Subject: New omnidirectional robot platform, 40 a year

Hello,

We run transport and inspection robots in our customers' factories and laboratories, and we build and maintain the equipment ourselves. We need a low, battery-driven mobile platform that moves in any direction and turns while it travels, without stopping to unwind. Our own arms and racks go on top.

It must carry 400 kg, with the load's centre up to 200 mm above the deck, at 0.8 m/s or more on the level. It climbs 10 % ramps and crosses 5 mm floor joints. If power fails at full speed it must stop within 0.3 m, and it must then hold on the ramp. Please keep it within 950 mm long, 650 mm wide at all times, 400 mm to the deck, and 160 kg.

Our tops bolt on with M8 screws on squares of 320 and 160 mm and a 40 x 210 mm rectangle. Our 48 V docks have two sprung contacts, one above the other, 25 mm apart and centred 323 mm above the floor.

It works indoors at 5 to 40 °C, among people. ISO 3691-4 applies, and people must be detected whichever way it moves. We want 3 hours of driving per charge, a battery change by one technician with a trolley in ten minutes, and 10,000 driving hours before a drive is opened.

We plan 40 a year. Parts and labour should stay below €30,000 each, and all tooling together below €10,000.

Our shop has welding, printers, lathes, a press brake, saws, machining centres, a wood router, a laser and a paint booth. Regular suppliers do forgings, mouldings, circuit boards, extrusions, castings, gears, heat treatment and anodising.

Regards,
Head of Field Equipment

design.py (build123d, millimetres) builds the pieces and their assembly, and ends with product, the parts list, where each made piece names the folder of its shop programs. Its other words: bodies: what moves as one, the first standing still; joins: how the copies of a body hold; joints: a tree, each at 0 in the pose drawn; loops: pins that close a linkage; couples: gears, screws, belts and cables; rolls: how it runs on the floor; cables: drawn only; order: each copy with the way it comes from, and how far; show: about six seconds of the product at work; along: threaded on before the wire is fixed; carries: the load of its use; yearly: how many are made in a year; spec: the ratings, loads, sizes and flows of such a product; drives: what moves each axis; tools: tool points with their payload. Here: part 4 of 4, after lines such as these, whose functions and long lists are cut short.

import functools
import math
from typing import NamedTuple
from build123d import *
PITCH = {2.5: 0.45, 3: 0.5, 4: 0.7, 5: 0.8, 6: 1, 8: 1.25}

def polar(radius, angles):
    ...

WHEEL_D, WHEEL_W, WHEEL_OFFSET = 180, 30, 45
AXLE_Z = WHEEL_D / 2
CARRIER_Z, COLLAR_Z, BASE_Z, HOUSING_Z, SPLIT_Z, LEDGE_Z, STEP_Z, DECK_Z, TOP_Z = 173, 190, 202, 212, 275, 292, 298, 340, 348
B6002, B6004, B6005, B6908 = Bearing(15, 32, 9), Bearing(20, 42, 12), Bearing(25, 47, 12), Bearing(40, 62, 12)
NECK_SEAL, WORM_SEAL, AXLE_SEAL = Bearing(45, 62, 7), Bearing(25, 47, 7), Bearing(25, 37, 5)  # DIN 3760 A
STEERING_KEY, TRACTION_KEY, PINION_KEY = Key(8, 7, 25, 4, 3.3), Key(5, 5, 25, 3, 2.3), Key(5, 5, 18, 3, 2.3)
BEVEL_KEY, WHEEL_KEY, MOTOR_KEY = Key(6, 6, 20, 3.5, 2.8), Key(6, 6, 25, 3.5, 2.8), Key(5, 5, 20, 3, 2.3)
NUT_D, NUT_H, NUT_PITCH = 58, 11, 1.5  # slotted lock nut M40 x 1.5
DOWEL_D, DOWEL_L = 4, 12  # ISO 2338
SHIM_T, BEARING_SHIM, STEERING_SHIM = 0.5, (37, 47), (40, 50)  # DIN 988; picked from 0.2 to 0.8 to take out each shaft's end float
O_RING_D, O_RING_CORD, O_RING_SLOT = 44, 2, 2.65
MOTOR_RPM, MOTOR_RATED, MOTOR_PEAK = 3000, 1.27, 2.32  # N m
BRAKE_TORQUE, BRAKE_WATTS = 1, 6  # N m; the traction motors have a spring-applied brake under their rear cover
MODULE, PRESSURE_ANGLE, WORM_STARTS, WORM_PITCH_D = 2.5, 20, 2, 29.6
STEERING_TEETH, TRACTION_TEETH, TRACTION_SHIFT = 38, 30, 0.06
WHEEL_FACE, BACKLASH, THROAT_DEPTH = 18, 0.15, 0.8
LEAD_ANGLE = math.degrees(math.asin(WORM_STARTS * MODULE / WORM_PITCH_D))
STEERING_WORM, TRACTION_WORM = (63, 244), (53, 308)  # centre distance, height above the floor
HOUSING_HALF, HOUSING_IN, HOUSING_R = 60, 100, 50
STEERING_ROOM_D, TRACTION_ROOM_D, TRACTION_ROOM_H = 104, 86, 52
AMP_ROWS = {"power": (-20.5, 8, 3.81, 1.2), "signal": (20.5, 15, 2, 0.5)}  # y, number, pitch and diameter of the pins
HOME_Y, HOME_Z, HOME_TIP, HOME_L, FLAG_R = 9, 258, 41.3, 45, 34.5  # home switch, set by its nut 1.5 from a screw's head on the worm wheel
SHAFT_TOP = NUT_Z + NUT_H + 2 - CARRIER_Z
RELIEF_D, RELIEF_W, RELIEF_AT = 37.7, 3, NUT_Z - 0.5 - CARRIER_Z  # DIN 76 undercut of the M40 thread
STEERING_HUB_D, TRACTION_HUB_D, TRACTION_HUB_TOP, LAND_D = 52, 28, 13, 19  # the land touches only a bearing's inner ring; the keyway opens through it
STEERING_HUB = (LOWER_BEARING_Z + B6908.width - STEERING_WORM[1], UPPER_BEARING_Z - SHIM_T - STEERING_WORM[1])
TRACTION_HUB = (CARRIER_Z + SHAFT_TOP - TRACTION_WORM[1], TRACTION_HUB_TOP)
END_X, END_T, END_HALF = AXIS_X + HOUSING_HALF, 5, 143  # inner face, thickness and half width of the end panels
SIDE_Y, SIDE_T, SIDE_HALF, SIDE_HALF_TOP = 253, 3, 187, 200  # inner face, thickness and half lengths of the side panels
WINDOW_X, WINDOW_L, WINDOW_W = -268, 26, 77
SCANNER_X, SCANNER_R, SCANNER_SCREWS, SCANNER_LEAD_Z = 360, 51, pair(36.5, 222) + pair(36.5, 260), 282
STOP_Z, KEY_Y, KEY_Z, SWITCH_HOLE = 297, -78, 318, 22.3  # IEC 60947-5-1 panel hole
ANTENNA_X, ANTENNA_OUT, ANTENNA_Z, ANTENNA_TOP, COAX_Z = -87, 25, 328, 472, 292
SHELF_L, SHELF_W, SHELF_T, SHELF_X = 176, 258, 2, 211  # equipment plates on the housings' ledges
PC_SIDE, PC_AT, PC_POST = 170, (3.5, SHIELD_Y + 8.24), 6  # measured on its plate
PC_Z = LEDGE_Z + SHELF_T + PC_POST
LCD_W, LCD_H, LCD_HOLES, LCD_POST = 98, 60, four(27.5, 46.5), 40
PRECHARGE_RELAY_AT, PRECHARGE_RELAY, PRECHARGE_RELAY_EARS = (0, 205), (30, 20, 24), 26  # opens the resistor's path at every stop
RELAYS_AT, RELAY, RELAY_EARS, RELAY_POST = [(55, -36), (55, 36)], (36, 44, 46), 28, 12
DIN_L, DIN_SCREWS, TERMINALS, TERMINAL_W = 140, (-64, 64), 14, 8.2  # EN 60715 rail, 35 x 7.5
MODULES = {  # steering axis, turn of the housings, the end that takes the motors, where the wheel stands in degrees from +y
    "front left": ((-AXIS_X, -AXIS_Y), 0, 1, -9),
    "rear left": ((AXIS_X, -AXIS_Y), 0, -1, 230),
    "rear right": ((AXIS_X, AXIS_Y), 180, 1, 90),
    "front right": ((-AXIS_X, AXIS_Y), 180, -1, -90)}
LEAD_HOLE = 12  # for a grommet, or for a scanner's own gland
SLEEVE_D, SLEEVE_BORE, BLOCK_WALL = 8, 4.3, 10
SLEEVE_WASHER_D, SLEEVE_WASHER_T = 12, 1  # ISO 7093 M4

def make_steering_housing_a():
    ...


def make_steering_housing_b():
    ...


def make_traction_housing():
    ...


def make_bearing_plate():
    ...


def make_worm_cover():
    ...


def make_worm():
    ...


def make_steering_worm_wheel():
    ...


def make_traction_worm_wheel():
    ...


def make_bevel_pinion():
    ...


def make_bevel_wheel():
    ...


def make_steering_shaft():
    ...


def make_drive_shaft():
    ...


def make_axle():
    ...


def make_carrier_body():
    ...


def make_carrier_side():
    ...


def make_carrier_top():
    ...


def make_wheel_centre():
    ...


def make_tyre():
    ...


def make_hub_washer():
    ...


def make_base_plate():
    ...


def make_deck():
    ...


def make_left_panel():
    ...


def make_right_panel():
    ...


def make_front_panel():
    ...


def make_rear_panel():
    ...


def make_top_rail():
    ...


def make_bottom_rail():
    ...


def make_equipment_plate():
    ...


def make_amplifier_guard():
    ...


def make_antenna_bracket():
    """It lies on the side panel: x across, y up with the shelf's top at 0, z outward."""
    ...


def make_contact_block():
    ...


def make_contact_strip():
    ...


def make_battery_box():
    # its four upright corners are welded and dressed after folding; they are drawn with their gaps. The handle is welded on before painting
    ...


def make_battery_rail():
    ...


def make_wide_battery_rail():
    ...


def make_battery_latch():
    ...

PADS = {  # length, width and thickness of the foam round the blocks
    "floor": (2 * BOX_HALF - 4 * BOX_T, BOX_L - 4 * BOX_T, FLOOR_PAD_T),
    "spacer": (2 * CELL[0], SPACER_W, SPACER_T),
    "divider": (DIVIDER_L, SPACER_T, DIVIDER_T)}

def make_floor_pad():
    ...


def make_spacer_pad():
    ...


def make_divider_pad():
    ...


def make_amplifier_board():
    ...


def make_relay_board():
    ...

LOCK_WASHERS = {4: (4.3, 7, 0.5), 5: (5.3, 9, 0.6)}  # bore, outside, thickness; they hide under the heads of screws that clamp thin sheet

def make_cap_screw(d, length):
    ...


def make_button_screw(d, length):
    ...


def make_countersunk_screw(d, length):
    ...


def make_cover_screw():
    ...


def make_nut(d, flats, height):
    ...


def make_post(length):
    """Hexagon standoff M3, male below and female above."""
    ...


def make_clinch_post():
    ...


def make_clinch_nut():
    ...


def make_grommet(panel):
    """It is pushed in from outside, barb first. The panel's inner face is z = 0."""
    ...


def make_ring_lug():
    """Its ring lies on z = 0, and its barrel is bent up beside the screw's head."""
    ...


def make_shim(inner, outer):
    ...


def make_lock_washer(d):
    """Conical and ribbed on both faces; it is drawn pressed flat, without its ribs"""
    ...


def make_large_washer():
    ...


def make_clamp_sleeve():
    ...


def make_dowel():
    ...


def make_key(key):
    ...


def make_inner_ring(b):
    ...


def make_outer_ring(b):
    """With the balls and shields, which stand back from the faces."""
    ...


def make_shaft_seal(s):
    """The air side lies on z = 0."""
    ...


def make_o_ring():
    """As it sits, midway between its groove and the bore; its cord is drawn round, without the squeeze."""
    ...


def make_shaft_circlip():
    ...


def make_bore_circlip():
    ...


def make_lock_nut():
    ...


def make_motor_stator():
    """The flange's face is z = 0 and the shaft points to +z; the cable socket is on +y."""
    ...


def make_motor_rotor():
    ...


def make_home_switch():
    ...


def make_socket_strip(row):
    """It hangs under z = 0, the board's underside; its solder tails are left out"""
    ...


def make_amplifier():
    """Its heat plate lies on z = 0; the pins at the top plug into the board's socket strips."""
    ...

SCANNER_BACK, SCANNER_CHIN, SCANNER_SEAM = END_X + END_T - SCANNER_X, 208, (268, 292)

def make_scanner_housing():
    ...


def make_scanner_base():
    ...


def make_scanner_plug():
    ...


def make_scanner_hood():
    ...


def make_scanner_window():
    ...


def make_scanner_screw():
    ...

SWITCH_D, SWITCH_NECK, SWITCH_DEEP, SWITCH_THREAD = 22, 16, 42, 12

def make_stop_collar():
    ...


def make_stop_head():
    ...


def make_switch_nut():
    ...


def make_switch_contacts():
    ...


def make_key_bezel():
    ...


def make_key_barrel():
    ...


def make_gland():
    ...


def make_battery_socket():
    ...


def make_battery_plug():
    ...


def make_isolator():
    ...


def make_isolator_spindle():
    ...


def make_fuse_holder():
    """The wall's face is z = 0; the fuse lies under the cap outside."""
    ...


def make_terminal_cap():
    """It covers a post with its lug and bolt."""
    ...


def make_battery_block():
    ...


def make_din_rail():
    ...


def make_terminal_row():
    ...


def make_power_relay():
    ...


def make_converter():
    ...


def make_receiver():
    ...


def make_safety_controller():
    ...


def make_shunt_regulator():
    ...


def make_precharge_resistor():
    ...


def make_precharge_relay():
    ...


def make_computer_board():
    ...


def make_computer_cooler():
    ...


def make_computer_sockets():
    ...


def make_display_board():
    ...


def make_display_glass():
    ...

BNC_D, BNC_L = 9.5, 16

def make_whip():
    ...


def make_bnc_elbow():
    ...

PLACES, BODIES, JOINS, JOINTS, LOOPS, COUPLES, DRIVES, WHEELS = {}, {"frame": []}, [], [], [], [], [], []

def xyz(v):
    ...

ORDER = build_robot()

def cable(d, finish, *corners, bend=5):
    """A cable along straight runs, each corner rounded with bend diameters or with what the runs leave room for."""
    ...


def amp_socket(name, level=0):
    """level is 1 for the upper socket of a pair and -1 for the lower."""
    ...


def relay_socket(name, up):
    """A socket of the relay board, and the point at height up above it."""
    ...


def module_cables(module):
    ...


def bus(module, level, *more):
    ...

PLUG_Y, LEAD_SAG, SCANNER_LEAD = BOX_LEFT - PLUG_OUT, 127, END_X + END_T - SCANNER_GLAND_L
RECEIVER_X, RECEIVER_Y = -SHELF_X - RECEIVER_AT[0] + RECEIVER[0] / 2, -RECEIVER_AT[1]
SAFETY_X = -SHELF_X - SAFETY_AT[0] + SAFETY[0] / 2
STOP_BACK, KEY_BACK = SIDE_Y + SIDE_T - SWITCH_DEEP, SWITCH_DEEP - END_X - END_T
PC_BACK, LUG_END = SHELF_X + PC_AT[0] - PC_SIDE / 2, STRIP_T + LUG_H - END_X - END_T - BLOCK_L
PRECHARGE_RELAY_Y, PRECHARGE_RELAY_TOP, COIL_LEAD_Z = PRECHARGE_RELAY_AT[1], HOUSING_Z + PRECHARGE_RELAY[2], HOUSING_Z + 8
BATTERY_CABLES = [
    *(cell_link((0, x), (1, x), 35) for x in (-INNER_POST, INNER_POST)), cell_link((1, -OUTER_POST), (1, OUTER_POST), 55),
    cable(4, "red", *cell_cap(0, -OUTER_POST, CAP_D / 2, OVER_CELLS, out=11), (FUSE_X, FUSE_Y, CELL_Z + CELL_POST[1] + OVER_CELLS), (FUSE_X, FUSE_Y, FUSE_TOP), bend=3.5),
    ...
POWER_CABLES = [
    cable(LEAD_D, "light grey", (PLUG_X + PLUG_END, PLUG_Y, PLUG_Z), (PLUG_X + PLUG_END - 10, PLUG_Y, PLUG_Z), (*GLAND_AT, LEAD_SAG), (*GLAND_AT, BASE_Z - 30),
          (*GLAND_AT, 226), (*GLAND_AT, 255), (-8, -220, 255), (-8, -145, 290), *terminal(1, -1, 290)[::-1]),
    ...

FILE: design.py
SIGNAL_CABLES = [
    cable(4, "purple", *bus("front left", 1), *relay_socket("bus", amp_socket("bus", 1)[2])[::-1]),
    *(cable(4, "purple", *bus(f"front {side}", -1, (170, 124, 227)), *bus(f"rear {side}", -1, (170, 124, 227))[::-1]) for side in ("left", "right")),
    cable(4, "purple", *bus("rear left", 1, (87, 170, 275)), *bus("rear right", 1, (87, 170, 275))[::-1]),
    *(cable(4, "black", *relay_socket(f"relay {number}", 244), (-30, side * 64, 244), (16, side * 64, 244), (RELAYS_AT[0][0] - RELAY[0] / 2, side * 52, 244))
      for number, side in ((1, -1), (2, 1))),
    cable(3, "black", (RELAYS_AT[0][0] - RELAY[0] / 2, RELAYS_AT[0][1], COIL_LEAD_Z), (27, RELAYS_AT[0][1], COIL_LEAD_Z), (27, 68, COIL_LEAD_Z), (11, 88, COIL_LEAD_Z),
          (11, PRECHARGE_RELAY_Y - PRECHARGE_RELAY[1] / 2, COIL_LEAD_Z)),  # joins the precharge relay's coil to that of relay 1
    *(cable(4, "yellow", (7, side * STOP_BACK, STOP_Z + 8), (7, side * 85, STOP_Z + 8), *relay_socket(f"{name} stop", STOP_Z + 8)[::-1]) for name, side in (("left", -1), ("right", 1))),
    cable(5, "black", (KEY_BACK, KEY_Y + 7, KEY_Z + 7), (-200, KEY_Y + 7, KEY_Z + 7), *relay_socket("key", KEY_Z + 7)[::-1]),
    cable(7, "yellow", (SAFETY_X, -28, 311), (-104, -28, 311), (-104, 11, 293), *relay_socket("safety", 260)[::-1]),
    cable(6, "black", (-SCANNER_LEAD, 0, SCANNER_LEAD_Z), (-200, 0, SCANNER_LEAD_Z), *relay_socket("front scanner", SCANNER_LEAD_Z)[::-1]),
    cable(6, "black", (SCANNER_LEAD, 0, SCANNER_LEAD_Z), (120, 0, SCANNER_LEAD_Z), (70, -12, 316), *relay_socket("rear scanner", 316)[::-1]),
    cable(6, "grey", (PC_BACK, 25, PC_Z + 8), (100, 25, PC_Z + 8), (60, 28, 326), *relay_socket("computer", 326)[::-1]),
    cable(4, "black", (RECEIVER_X, RECEIVER_Y, 305), (-100, RECEIVER_Y, 305), *relay_socket("radio", 290)[::-1]),
    cable(3, "black", (ANTENNA_X, SIDE_Y + SIDE_T + 4, COAX_Z), (ANTENNA_X, 215, COAX_Z), (-22, 205, 313), (-22, RECEIVER_Y + 10, 313), (RECEIVER_X, RECEIVER_Y + 10, 313)),
    cable(2, "grey", (WINDOW_X - 22, -10, 329), (-230, -10, 329), *relay_socket("display", 329)[::-1])]
CABLES = BATTERY_CABLES + POWER_CABLES + SIGNAL_CABLES + [one for module in MODULES for one in module_cables(module)]


# ================================================================ parts list
BLACK, ALU, SHEET_ALU = "black anodised", "aluminium 6061-T6", "aluminium 5052-H32"
GEAR_STEEL, SHAFT_STEEL = "case-hardening steel 16MnCr5", "alloy steel 42CrMo4"


def thread(male, d, pitch, start, end):
    return {"male": male, "d": d, "pitch": pitch, "from": xyz(start), "to": xyz(end)}


MADE = {  # material, finish
    "Base plate": (ALU, BLACK), "Deck": (ALU, BLACK),
    "Left panel": (SHEET_ALU, BLACK), "Right panel": (SHEET_ALU, BLACK), "Front panel": (ALU, BLACK), "Rear panel": (ALU, BLACK),
    "Top rail": (ALU, "aluminium"), "Bottom rail": (ALU, "aluminium"), "Equipment plate": (SHEET_ALU, "aluminium"),
    "Steering housing A": (ALU, BLACK), "Steering housing B": (ALU, BLACK), "Traction housing": (ALU, BLACK),
    "Bearing plate": (ALU, "aluminium"), "Worm cover": (ALU, BLACK), "Worm": (GEAR_STEEL, "bright steel"),
    "Steering shaft": (SHAFT_STEEL, "bright steel"), "Drive shaft": (SHAFT_STEEL, "bright steel"), "Axle": (SHAFT_STEEL, "bright steel"),
    "Bevel pinion": (GEAR_STEEL, "bright steel"), "Bevel wheel": (GEAR_STEEL, "bright steel"),
    "Carrier body": (ALU, BLACK), "Carrier side": (ALU, BLACK), "Carrier top": (ALU, BLACK),
    "Wheel centre": ("cast iron", "#77777a paint"), "Tyre": ("TPU", "#d49a34 plastic"), "Hub washer": ("stainless steel 303", "stainless steel"),
    "Amplifier board": ("FR4", "green"), "Relay board": ("FR4", "green"), "Amplifier guard": (SHEET_ALU, "aluminium"),
    "Antenna bracket": ("stainless steel 304", "stainless steel"),
    "Contact block": ("acetal (POM)", "white plastic"), "Contact strip": ("brass C360", "brass"),
    "Battery box": ("steel DC01", "black paint"),
    **{name: ("mild steel S235", "blackened steel") for name in ("Battery rail", "Wide battery rail", "Battery latch")},
    **{f"{kind.title()} pad": ("foam", "dark grey plastic") for kind in PADS}}
PIECES = {name: {"folder": name.lower().replace(" ", "_"), "material": material, "finish": finish} for name, (material, finish) in MADE.items()}


def bought(name, what, material=None, finish=None, grams=None, threads=None, **more):
    given = {"bought": what, "material": material, "finish": finish, "grams": grams, "threads": threads, **more}
    PIECES[name] = {word: value for word, value in given.items() if value is not None}


PANEL_SCREWS = ("Button screw M5x12", "Button screw M4x12", "Cap screw M4x12")
for name in PLACES:
    kind, _, size = name.rpartition(" ")
    if standard := {"Cap screw": "ISO4762", "Button screw": "ISO7380", "Countersunk screw": "ISO10642"}.get(kind):
        bought(name, f"{standard} {size}", finish="blackened steel" if name in PANEL_SCREWS else "zinc steel")
    elif kind == "Key":
        bought(name, f"parallel key DIN6885 A {size.replace('x', ' x ')}, steel C45", "steel C45", "bright steel")
    elif kind == "Post":
        length = int(size[3:])
        bought(name, f"hexagon standoff M3 x {length}, male-female, 5.5 across flats, brass", "brass", "nickel", None,
               [thread(True, 3, 0.5, (0, 0, 0), (0, 0, -6)), thread(False, 3, 0.5, (0, 0, length), (0, 0, length - 7))])
for side, grams in (("inner", 36), ("outer", 76)):
    for size in (6002, 6004, 6005):
        bought(f"Bearing {size} {side} ring", f"BEARING {size}")
    bought(f"Bearing 6908 {side} ring", "deep groove ball bearing 6908, 40 x 62 x 12", "bearing steel 100Cr6", "bright steel", grams)
for name, seal, grams in (("Neck seal", NECK_SEAL, 22), ("Worm seal", WORM_SEAL, 17), ("Axle seal", AXLE_SEAL, 7)):
    bought(name, f"rotary shaft seal {seal.d} x {seal.outer} x {seal.width}, type A, nbr", "rubber", "black rubber", grams)
bought("O-ring", f"ORING {O_RING_D}x{O_RING_CORD}", "rubber NBR")
bought("Dowel", f"ISO2338 {DOWEL_D}x{DOWEL_L}")
bought("Nut M3", "ISO4032 M3")
bought("Clinch nut", "CLINCH M3")
for name, panel in (("Antenna grommet", SIDE_T), ("Charging grommet", END_T)):
    bought(name, f"push-in grommet with a barb, rubber, bore 8, hole {LEAD_HOLE}, panel {panel}", "rubber", "black rubber", 1)
for name, (inner, outer) in (("Bearing shim", BEARING_SHIM), ("Steering shim", STEERING_SHIM)):
    bought(name, f"shim ring {inner} x {outer} x {SHIM_T}, steel, DIN 988", "steel", "bright steel")
for d, (inner, outer, thickness) in LOCK_WASHERS.items():
    bought(f"Lock washer M{d}", f"ribbed conical lock washer M{d}, form S, {inner} x {outer} x {thickness}, spring steel", "spring steel", "blackened spring steel")
bought("Large washer M4", f"large or penny washer ISO7093 M4, {SLEEVE_WASHER_D} x {SLEEVE_WASHER_T}, zinc steel", "zinc steel", "zinc steel")
bought("Clamp sleeve", f"aluminium round spacer M4 x {BLOCK_WALL}, plain, outside {SLEEVE_D}", "aluminium", "aluminium")
bought("Thin nut M8x1", "ISO4035 M8x1")
bought("Clinch post", f"STANDOFF M3x{SHELF_T + PC_POST}")
bought("Cover screw", "countersunk screw DIN 965 M3 x 10, cross recess", "steel", "zinc steel", None, [thread(True, 3, 0.5, (0, 0, -1.5), (0, 0, -10))])
bought("Display post", f"hexagon standoff M2.5 x {LCD_POST}, female-female, 5 across flats, brass", "brass", "nickel", None,
       [thread(False, 2.5, 0.45, (0, 0, 0), (0, 0, LCD_POST))])
bought("Shaft circlip", "shaft circlip DIN 471 15 x 1, groove 14.3 x 1.1", "spring steel", "blackened spring steel", 0.7, flexible=True)
bought("Bore circlip", "bore circlip DIN 472 47 x 1.75, groove 49.5 x 1.85", "spring steel", "blackened spring steel", 6, flexible=True)
bought("Lock nut", "self-locking slotted nut GUK M40 x 1.5", "steel", "zinc steel", 95, [thread(False, B6908.d, NUT_PITCH, (0, 0, 0), (0, 0, NUT_H))])
PIECES["Steering shaft"]["threads"] = [thread(True, B6908.d, NUT_PITCH, (0, 0, RELIEF_AT + RELIEF_W), (0, 0, SHAFT_TOP))]
for name, hand in (("Steering housing A", 1), ("Steering housing B", -1)):
    PIECES[name]["threads"] = [thread(False, 8, 1, *((hand * x, HOME_Y, HOME_Z - HOUSING_Z) for x in (HOUSING_HALF, STEERING_ROOM_D / 2)))]
MOTOR = f"brushless servo motor 48 V 400 W, {MOTOR_RPM} rpm, {MOTOR_RATED} N m rated, {MOTOR_PEAK} N m peak, 60 frame, with encoder 10000 counts"
bought("Motor stator", MOTOR, "aluminium", "dark grey paint", 1200)
bought("Motor rotor", MOTOR, "steel", "bright steel", 400)
BRAKE_MOTOR = f"{MOTOR} and spring-applied brake 24 V {BRAKE_WATTS} W, {BRAKE_TORQUE} N m"
bought("Brake motor stator", BRAKE_MOTOR, "aluminium", "dark grey paint", 1500)
bought("Brake motor rotor", BRAKE_MOTOR, "steel", "bright steel", 450)
for stage, teeth, (distance, _), d, key, hub_d, (foot, top), more, threads in (
        ("Steering", STEERING_TEETH, STEERING_WORM, B6908.d, STEERING_KEY, STEERING_HUB_D, STEERING_HUB, f"M8 through at radius {FLAG_R}",
         [thread(False, 8, PITCH[8], (0, FLAG_R, WHEEL_FACE / 2), (0, FLAG_R, -WHEEL_FACE / 2))]),
        ("Traction", TRACTION_TEETH, TRACTION_WORM, B6002.d, TRACTION_KEY, TRACTION_HUB_D, TRACTION_HUB, f"land {LAND_D} x 1 at its foot", None)):
    bought(f"{stage} worm wheel", f"throated worm wheel, module {MODULE}, {teeth} teeth, face {WHEEL_FACE}, for a right-hand worm of {WORM_STARTS} starts, "
           f"pitch diameter {WORM_PITCH_D}, lead angle {LEAD_ANGLE:.1f} degrees, centre distance {distance}, bronze CuSn12; finished by its supplier: "
           f"bore {d} H7 with keyway {key.width}, hub {hub_d} x {top - foot:g} with its foot {-foot:g} under the teeth's middle, {more}",
           "phosphor bronze", "bronze", None, threads)
bought("Amplifier", "digital servo amplifier 100 V, 10 A continuous, 20 A peak, CANopen, plug-in", "aluminium", "#2b4f8f paint", 55)
for row, amps in (("power", 23), ("signal", 3)):
    bought(f"{row.title()} socket strip", f"socket strip, {AMP_ROWS[row][1]} poles, pitch {AMP_ROWS[row][2]}, {amps} A a pole", "pa6", "black plastic", 2)
bought("Home switch", "inductive proximity switch M8 x 1, 24 V, PNP, flush, range 3 mm", "stainless steel", "stainless steel", 15,
       [thread(True, 8, 1, (0, 0, 0), (0, 0, HOME_L - 6))])
SCANNER = "safety laser scanner 24 V 8 W, 270 degrees, 2 OSSD outputs, switchable fields"
bought("Scanner housing", SCANNER, "aluminium", "#f2cf0c paint", 850,
       [thread(False, 5, 0.8, (SCANNER_BACK, y, z), (SCANNER_BACK + 9, y, z)) for y, z in SCANNER_SCREWS])
bought("Scanner base", SCANNER, "aluminium", "black paint", 200)
bought("Scanner hood", SCANNER, "PC", "black plastic", 140)
bought("Scanner window", SCANNER, "PC", "light grey plastic", 4)
bought("Scanner screw", SCANNER, "steel", "stainless steel", 1)
bought("Scanner plug", SCANNER, "brass", "nickel", 3)
STOP, KEY_SWITCH = "low red mushroom stop button with yellow collar, hole 22.3, latching, 2 NC 6 A", "key-operated start switch with chrome bezel, hole 22.3, spring return from both sides, 3 NO 6 A"
for unit, names, looks in ((STOP, ("Stop collar", "Stop head", "Stop nut", "Stop contacts"), ("yellow plastic", "red plastic")),
                           (KEY_SWITCH, ("Key bezel", "Key barrel", "Key nut", "Key contacts"), ("chrome", "black plastic"))):
    bought(names[0], unit, "pa6", looks[0], 14, [thread(True, SWITCH_D, 1.5, (0, 0, -0.5), (0, 0, -SWITCH_THREAD))])
    bought(names[1], unit, "pa6", looks[1], 10)
    bought(names[2], unit, "pa6", "grey plastic", 3, [thread(False, SWITCH_D, 1.5, (0, 0, 0), (0, 0, 5))])
    bought(names[3], unit, "pa6", "grey plastic", 28)
bought("Cable gland", "domed nylon strain-relief gland, thread M16 x 1.5, for a 9 mm lead", "pa6", "light grey plastic", 7, [thread(True, 16, 1.5, (0, 0, 0), (0, 0, -8))])
bought("Battery socket", "industrial connector size 3A, angled metal housing with locking lever, 2 poles 40 A", "zinc", "#aab0b8 paint", 70)
bought("Battery plug", "industrial connector plug size 3A, metal hood with cable gland, 2 poles 40 A", "zinc", "#aab0b8 paint", 55)
ISOLATOR = "battery isolator switch 60 V 50 A, covered side terminals, key removable in both positions"
bought("Isolator", ISOLATOR, "pa6", "black plastic", 60)
bought("Isolator spindle", ISOLATOR, "steel", "chrome", 2)
bought("Fuse holder", "panel-mount blade fuse holder with cap and fuse 58 V 40 A", "pa6", "black plastic", 25)
bought("Terminal cap", "insulating cap for a battery terminal", "rubber", "black rubber", 3)
bought("Ring lug", "crimp ring lug M4, 2.5 mm2, bent at a right angle", "copper", "nickel", 1)
bought("Battery block", "sealed lead battery 12 V 28 Ah", "ABS", "dark grey plastic", 9400)
bought("DIN rail", f"DIN rail 35 x 7.5 x {DIN_L}", "steel", "zinc steel", 45)
bought("Terminal row", f"row of {TERMINALS} DIN rail terminal blocks 57 A, with blade fuses 58 V: 4 of 20 A, 15 A and 5 A", "pa6", "grey plastic", 230)
bought("Power relay", "power relay 60 V 50 A, coil 24 V 3 W, with a mirror contact NC and an auxiliary contact NO", "pa6", "black plastic", 130)
bought("Converter", "DC-DC converter 48 V to 24 V, 150 W, with remote-on input 10 to 60 V", "aluminium", "aluminium", 420)
bought("Shunt regulator", "shunt regulator with braking resistor, 63 V, 30 A peak, 50 W", "aluminium", "aluminium", 190)
bought("Precharge resistor", "wirewound resistor in an aluminium case, 22 ohm, 25 W", "aluminium", "aluminium", 15)
bought("Precharge relay", "flange-mount relay 60 V DC 5 A, 1 NO, coil 24 V 1 W", "pa6", "black plastic", 25)
bought("Radio receiver", "radio stop receiver 24 V, 433 MHz, 2 contacts", "ABS", "light grey plastic", 90)
bought("Safety controller", "safety controller 24 V 3 W, PL e, 10 inputs, 2 test pulses, 2 safe outputs 2 A", "ABS", "yellow plastic", 110)
COMPUTER = "Mini-ITX computer 24 V 35 W, 8 GB, SSD, WLAN, CAN and RS-422, with fixed socket shield"
bought("Computer board", COMPUTER, "glass-filled epoxy board", "green", 300)
bought("Computer cooler", COMPUTER, "aluminium", "aluminium", 200)
bought("Computer sockets", COMPUTER, "steel", "stainless steel", 120)
DISPLAY = "character LCD module 2004, 20 x 4, 98 x 60, 5 V"
bought("Display board", DISPLAY, "glass-filled epoxy board", "green", 20)
bought("Display glass", DISPLAY, "glass", "#4c9a32 plastic", 48)
WHIP = "whip antenna 433 MHz on a BNC bulkhead socket"
bought("Whip antenna", WHIP, "ABS", "black plastic", 22, [thread(True, BNC_D, 0.794, (0, 0, 0), (0, 0, -8))])
bought("Antenna nut", WHIP, "brass", "nickel", 2, [thread(False, BNC_D, 0.794, (0, 0, 0), (0, 0, 3))])
bought("BNC elbow", "BNC elbow plug 50 ohm", "brass", "nickel", 18)


def copies(name, piece):
    return [place * piece for place in PLACES[name]]


if __name__ == "__main__":
    assembly = Compound(children=[
        *copies("Base plate", make_base_plate()),  # Base plate
        *copies("Deck", make_deck()),  # Deck
        *copies("Left panel", make_left_panel()),  # Left panel
        *copies("Right panel", make_right_panel()),  # Right panel
        *copies("Front panel", make_front_panel()),  # Front panel
        *copies("Rear panel", make_rear_panel()),  # Rear panel
        *copies("Top rail", make_top_rail()),  # Top rail
        *copies("Bottom rail", make_bottom_rail()),  # Bottom rail
        *copies("Equipment plate", make_equipment_plate()),  # Equipment plate
        *copies("Steering housing A", make_steering_housing_a()),  # Steering housing A
        *copies("Steering housing B", make_steering_housing_b()),  # Steering housing B
        *copies("Traction housing", make_traction_housing()),  # Traction housing
        *copies("Bearing plate", make_bearing_plate()),  # Bearing plate
        *copies("Worm cover", make_worm_cover()),  # Worm cover
        *copies("Worm", make_worm()),  # Worm
        *copies("Steering shaft", make_steering_shaft()),  # Steering shaft
        *copies("Drive shaft", make_drive_shaft()),  # Drive shaft
        *copies("Axle", make_axle()),  # Axle
        *copies("Bevel pinion", make_bevel_pinion()),  # Bevel pinion
        *copies("Bevel wheel", make_bevel_wheel()),  # Bevel wheel
        *copies("Carrier body", make_carrier_body()),  # Carrier body

        *copies("Carrier side", make_carrier_side()),  # Carrier side
        *copies("Carrier top", make_carrier_top()),  # Carrier top
        *copies("Wheel centre", make_wheel_centre()),  # Wheel centre
        *copies("Tyre", make_tyre()),  # Tyre
        *copies("Hub washer", make_hub_washer()),  # Hub washer
        *copies("Amplifier board", make_amplifier_board()),  # Amplifier board
        *copies("Relay board", make_relay_board()),  # Relay board
        *copies("Amplifier guard", make_amplifier_guard()),  # Amplifier guard
        *copies("Antenna bracket", make_antenna_bracket()),  # Antenna bracket
        *copies("Contact block", make_contact_block()),  # Contact block
        *copies("Contact strip", make_contact_strip()),  # Contact strip
        *copies("Battery box", make_battery_box()),  # Battery box
        *copies("Battery rail", make_battery_rail()),  # Battery rail
        *copies("Wide battery rail", make_wide_battery_rail()),  # Wide battery rail
        *copies("Battery latch", make_battery_latch()),  # Battery latch
        *copies("Floor pad", make_floor_pad()),  # Floor pad
        *copies("Spacer pad", make_spacer_pad()),  # Spacer pad
        *copies("Divider pad", make_divider_pad()),  # Divider pad
        *copies("Amplifier", make_amplifier()),  # Amplifier
        *copies("Antenna grommet", make_grommet(SIDE_T)),  # Antenna grommet
        *copies("Antenna nut", make_nut(BNC_D, 12.7, 3)),  # Antenna nut
        *copies("Axle seal", make_shaft_seal(AXLE_SEAL)),  # Axle seal
        *copies("BNC elbow", make_bnc_elbow()),  # BNC elbow
        *copies("Battery block", make_battery_block()),  # Battery block
        *copies("Battery plug", make_battery_plug()),  # Battery plug
        *copies("Battery socket", make_battery_socket()),  # Battery socket
        *copies("Bearing 6002 inner ring", make_inner_ring(B6002)),  # Bearing 6002 inner ring
        *copies("Bearing 6002 outer ring", make_outer_ring(B6002)),  # Bearing 6002 outer ring
        *copies("Bearing 6004 inner ring", make_inner_ring(B6004)),  # Bearing 6004 inner ring
        *copies("Bearing 6004 outer ring", make_outer_ring(B6004)),  # Bearing 6004 outer ring
        *copies("Bearing 6005 inner ring", make_inner_ring(B6005)),  # Bearing 6005 inner ring
        *copies("Bearing 6005 outer ring", make_outer_ring(B6005)),  # Bearing 6005 outer ring
        *copies("Bearing 6908 inner ring", make_inner_ring(B6908)),  # Bearing 6908 inner ring
        *copies("Bearing 6908 outer ring", make_outer_ring(B6908)),  # Bearing 6908 outer ring
        *copies("Bearing shim", make_shim(*BEARING_SHIM)),  # Bearing shim
        *copies("Bore circlip", make_bore_circlip()),  # Bore circlip
        *copies("Brake motor rotor", make_motor_rotor()),  # Brake motor rotor
        *copies("Brake motor stator", make_motor_stator()),  # Brake motor stator
        *copies("Button screw M3x5", make_button_screw(3, 5)),  # Button screw M3x5
        *copies("Button screw M3x6", make_button_screw(3, 6)),  # Button screw M3x6
        *copies("Button screw M3x8", make_button_screw(3, 8)),  # Button screw M3x8
        *copies("Button screw M4x10", make_button_screw(4, 10)),  # Button screw M4x10
        *copies("Button screw M4x12", make_button_screw(4, 12)),  # Button screw M4x12
        *copies("Button screw M5x12", make_button_screw(5, 12)),  # Button screw M5x12
        *copies("Button screw M5x20", make_button_screw(5, 20)),  # Button screw M5x20
        *copies("Cable gland", make_gland()),  # Cable gland
        *copies("Cap screw M2.5x8", make_cap_screw(2.5, 8)),  # Cap screw M2.5x8
        *copies("Cap screw M3x10", make_cap_screw(3, 10)),  # Cap screw M3x10
        *copies("Cap screw M4x12", make_cap_screw(4, 12)),  # Cap screw M4x12
        *copies("Cap screw M4x16", make_cap_screw(4, 16)),  # Cap screw M4x16
        *copies("Cap screw M4x25", make_cap_screw(4, 25)),  # Cap screw M4x25
        *copies("Cap screw M4x6", make_cap_screw(4, 6)),  # Cap screw M4x6
        *copies("Cap screw M5x12", make_cap_screw(5, 12)),  # Cap screw M5x12
        *copies("Cap screw M5x16", make_cap_screw(5, 16)),  # Cap screw M5x16
        *copies("Cap screw M5x20", make_cap_screw(5, 20)),  # Cap screw M5x20
        *copies("Cap screw M5x70", make_cap_screw(5, 70)),  # Cap screw M5x70
        *copies("Cap screw M8x12", make_cap_screw(8, 12)),  # Cap screw M8x12
        *copies("Charging grommet", make_grommet(END_T)),  # Charging grommet
        *copies("Clamp sleeve", make_clamp_sleeve()),  # Clamp sleeve
        *copies("Clinch nut", make_clinch_nut()),  # Clinch nut
        *copies("Clinch post", make_clinch_post()),  # Clinch post
        *copies("Computer board", make_computer_board()),  # Computer board
        *copies("Computer cooler", make_computer_cooler()),  # Computer cooler
        *copies("Computer sockets", make_computer_sockets()),  # Computer sockets
        *copies("Converter", make_converter()),  # Converter
        *copies("Countersunk screw M5x20", make_countersunk_screw(5, 20)),  # Countersunk screw M5x20
        *copies("Countersunk screw M6x20", make_countersunk_screw(6, 20)),  # Countersunk screw M6x20
        *copies("Cover screw", make_cover_screw()),  # Cover screw
        *copies("DIN rail", make_din_rail()),  # DIN rail
        *copies("Display board", make_display_board()),  # Display board
        *copies("Display glass", make_display_glass()),  # Display glass
        *copies("Display post", make_nut(2.5, 5, LCD_POST)),  # Display post
        *copies("Dowel", make_dowel()),  # Dowel
        *copies("Fuse holder", make_fuse_holder()),  # Fuse holder
        *copies("Home switch", make_home_switch()),  # Home switch
        *copies("Isolator", make_isolator()),  # Isolator
        *copies("Isolator spindle", make_isolator_spindle()),  # Isolator spindle
        *copies("Key 5x5x18", make_key(PINION_KEY)),  # Key 5x5x18
        *copies("Key 5x5x25", make_key(TRACTION_KEY)),  # Key 5x5x25
        *copies("Key 6x6x20", make_key(BEVEL_KEY)),  # Key 6x6x20
        *copies("Key 6x6x25", make_key(WHEEL_KEY)),  # Key 6x6x25
        *copies("Key 8x7x25", make_key(STEERING_KEY)),  # Key 8x7x25
        *copies("Key barrel", make_key_barrel()),  # Key barrel
        *copies("Key bezel", make_key_bezel()),  # Key bezel
        *copies("Key contacts", make_switch_contacts()),  # Key contacts
        *copies("Key nut", make_switch_nut()),  # Key nut
        *copies("Large washer M4", make_large_washer()),  # Large washer M4
        *copies("Lock nut", make_lock_nut()),  # Lock nut
        *copies("Lock washer M4", make_lock_washer(4)),  # Lock washer M4
        *copies("Lock washer M5", make_lock_washer(5)),  # Lock washer M5
        *copies("Motor rotor", make_motor_rotor()),  # Motor rotor
        *copies("Motor stator", make_motor_stator()),  # Motor stator
        *copies("Neck seal", make_shaft_seal(NECK_SEAL)),  # Neck seal
        *copies("Nut M3", make_nut(3, 5.5, 2.4)),  # Nut M3
        *copies("O-ring", make_o_ring()),  # O-ring
        *copies("Post M3x10", make_post(10)),  # Post M3x10
        *copies("Post M3x20", make_post(20)),  # Post M3x20
        *copies("Power relay", make_power_relay()),  # Power relay
        *copies("Power socket strip", make_socket_strip("power")),  # Power socket strip
        *copies("Precharge relay", make_precharge_relay()),  # Precharge relay
        *copies("Precharge resistor", make_precharge_resistor()),  # Precharge resistor
        *copies("Radio receiver", make_receiver()),  # Radio receiver
        *copies("Ring lug", make_ring_lug()),  # Ring lug
        *copies("Safety controller", make_safety_controller()),  # Safety controller
        *copies("Scanner base", make_scanner_base()),  # Scanner base
        *copies("Scanner hood", make_scanner_hood()),  # Scanner hood
        *copies("Scanner housing", make_scanner_housing()),  # Scanner housing
        *copies("Scanner plug", make_scanner_plug()),  # Scanner plug
        *copies("Scanner screw", make_scanner_screw()),  # Scanner screw
        *copies("Scanner window", make_scanner_window()),  # Scanner window
        *copies("Shaft circlip", make_shaft_circlip()),  # Shaft circlip
        *copies("Shunt regulator", make_shunt_regulator()),  # Shunt regulator
        *copies("Signal socket strip", make_socket_strip("signal")),  # Signal socket strip
        *copies("Steering shim", make_shim(*STEERING_SHIM)),  # Steering shim
        *copies("Steering worm wheel", make_steering_worm_wheel()),  # Steering worm wheel
        *copies("Stop collar", make_stop_collar()),  # Stop collar
        *copies("Stop contacts", make_switch_contacts()),  # Stop contacts
        *copies("Stop head", make_stop_head()),  # Stop head
        *copies("Stop nut", make_switch_nut()),  # Stop nut
        *copies("Terminal cap", make_terminal_cap()),  # Terminal cap
        *copies("Terminal row", make_terminal_row()),  # Terminal row
        *copies("Thin nut M8x1", make_nut(8, 13, 4)),  # Thin nut M8x1
        *copies("Traction worm wheel", make_traction_worm_wheel()),  # Traction worm wheel
        *copies("Whip antenna", make_whip()),  # Whip antenna
        *copies("Worm seal", make_shaft_seal(WORM_SEAL)),  # Worm seal
    ])


CRAB, TRIP = 45, 700


def pose(turned_by, travelled):
    """A wheel rolls with the robot's travel, and round its steering axis as it is steered."""
    move = {"roll": travelled}
    for module, (*_, heading) in MODULES.items():
        steered = (CRAB - heading + 90) % 180 - 90 + turned_by
        forward = -math.cos(math.radians(heading + steered - CRAB))
        move[f"{module} steering"] = steered
        move[f"{module} traction"] = round((forward * math.degrees(travelled) - steered * WHEEL_OFFSET) / AXLE_Z, 1)
    return move


product = {
    "name": "Omnidirectional robot base with four steered drive modules",
    "yearly": 40,
    "pieces": PIECES,
    "bodies": BODIES,
    "joins": JOINS,
    "joints": JOINTS,
    "loops": LOOPS,
    "couples": COUPLES,
    "rolls": {"along": xyz(-Vector(*polar(1, [CRAB])[0])), "wheels": WHEELS},
    "drives": DRIVES,
    "tools": [{"on": "Deck-1", "at": [0, 0, TOP_Z], "payload_kg": 400}],
    "carries": [{"on": ["Deck-1"], "newtons": 3924}],
    # Rails:
    #   48 V battery, 40 A: four blocks in series, blade fuse, isolator, plug, grey lead (2 x 4 mm2), terminal row. Four traction motors at their
    #   rating take 39 A, and at their peak 71 A, which the fuse bears for 2 s. The computer holds all eight drives to these sums.
    #   The grey lead and all leads of battery and power relays are 4 mm2 with cross-linked insulation for 120 C
    #   48 V drives: terminal row, power relays 1 and 2 in series, terminal row with the shunt regulator, and through a 20 A blade fuse and
    #   a black lead (2 x 2.5 mm2) to each amplifier board. Its supply plug bears 30 A and 60 A peak, its motor plugs 15 A and 30 A peak.
    #   48 V relay board, 15 A blade fuse: the auxiliary outlet (3 A), and the charging strips, which feed in through diodes and so are never live.
    #   24 V logic, 6 A: converter (behind the 5 A blade fuse), relay board; from there to computer, scanners, radio and, in the bus, the amplifiers.
    #   24 V safety, 2 A fuse: safety controller, coils of the power relays and of the precharge relay, brakes.
    #   5 V, 0.5 A: regulator on the relay board, for its controller and the display; each amplifier feeds its own encoder.
    # Each motor (orange cable, 20 A peak) and its encoder (green) go to their own amplifier; the home switch (black) goes to the steering amplifier.
    # The bus (purple: CAN, 24 V and brake supply) runs from the relay board to front left, rear left, rear right and front right.
    # On and off: the key, or a charger on the strips, wakes the converter, and the relay board's controller then holds it on. It lets go when the key
    # is turned to off, or at 42 V, and everything is then dead.
    # Stop circuit, two channels throughout: both stop buttons (yellow) and the radio receiver lie in two pulse-tested loops; these and both outputs
    # of each scanner go to the safety controller. Each of its two safe outputs feeds one power relay, and it restarts only if both mirror contacts
    # have closed; after a stop button it also waits for the key. Relay 1 closes 0.2 s before relay 2, and charges the drives through the precharge relay
    # and resistor, which lie in series across relay 2. The precharge relay's coil is fed with relay 1's, so a stop cuts the drives off even if relay 1 has welded.
    # Brakes (brown cable): they are held off through the auxiliary contacts of both power relays, so any stop, blown fuse or loss of power applies them.
    # With 400 kg aboard they stop the robot from 0.94 m/s within 0.2 m, and hold it on a 25 % ramp. The shunt regulator takes what the motors feed back.
    # A tilt sensor on the relay board tells the computer of a ramp, and the drives then keep to 0.8 m/s.
    # The relay board switches both scanners to a short field for docking and backing away; the drives then creep at 0.1 m/s.
    # At 48 V the frame needs no protective earth; the antistatic lead hangs on a bare thread of the base plate.
    "cables": CABLES,
    "order": ORDER,
    "show": [{"move": pose(0, 0), "seconds": 0.8}, {"move": pose(0, TRIP), "seconds": 1.6},
             {"move": pose(360, TRIP), "seconds": 2}, {"move": pose(360, 0), "seconds": 1.6}],
    "spec": {"size": [822, None, ANTENNA_TOP], "grams": 137000, "volts": 48},
}
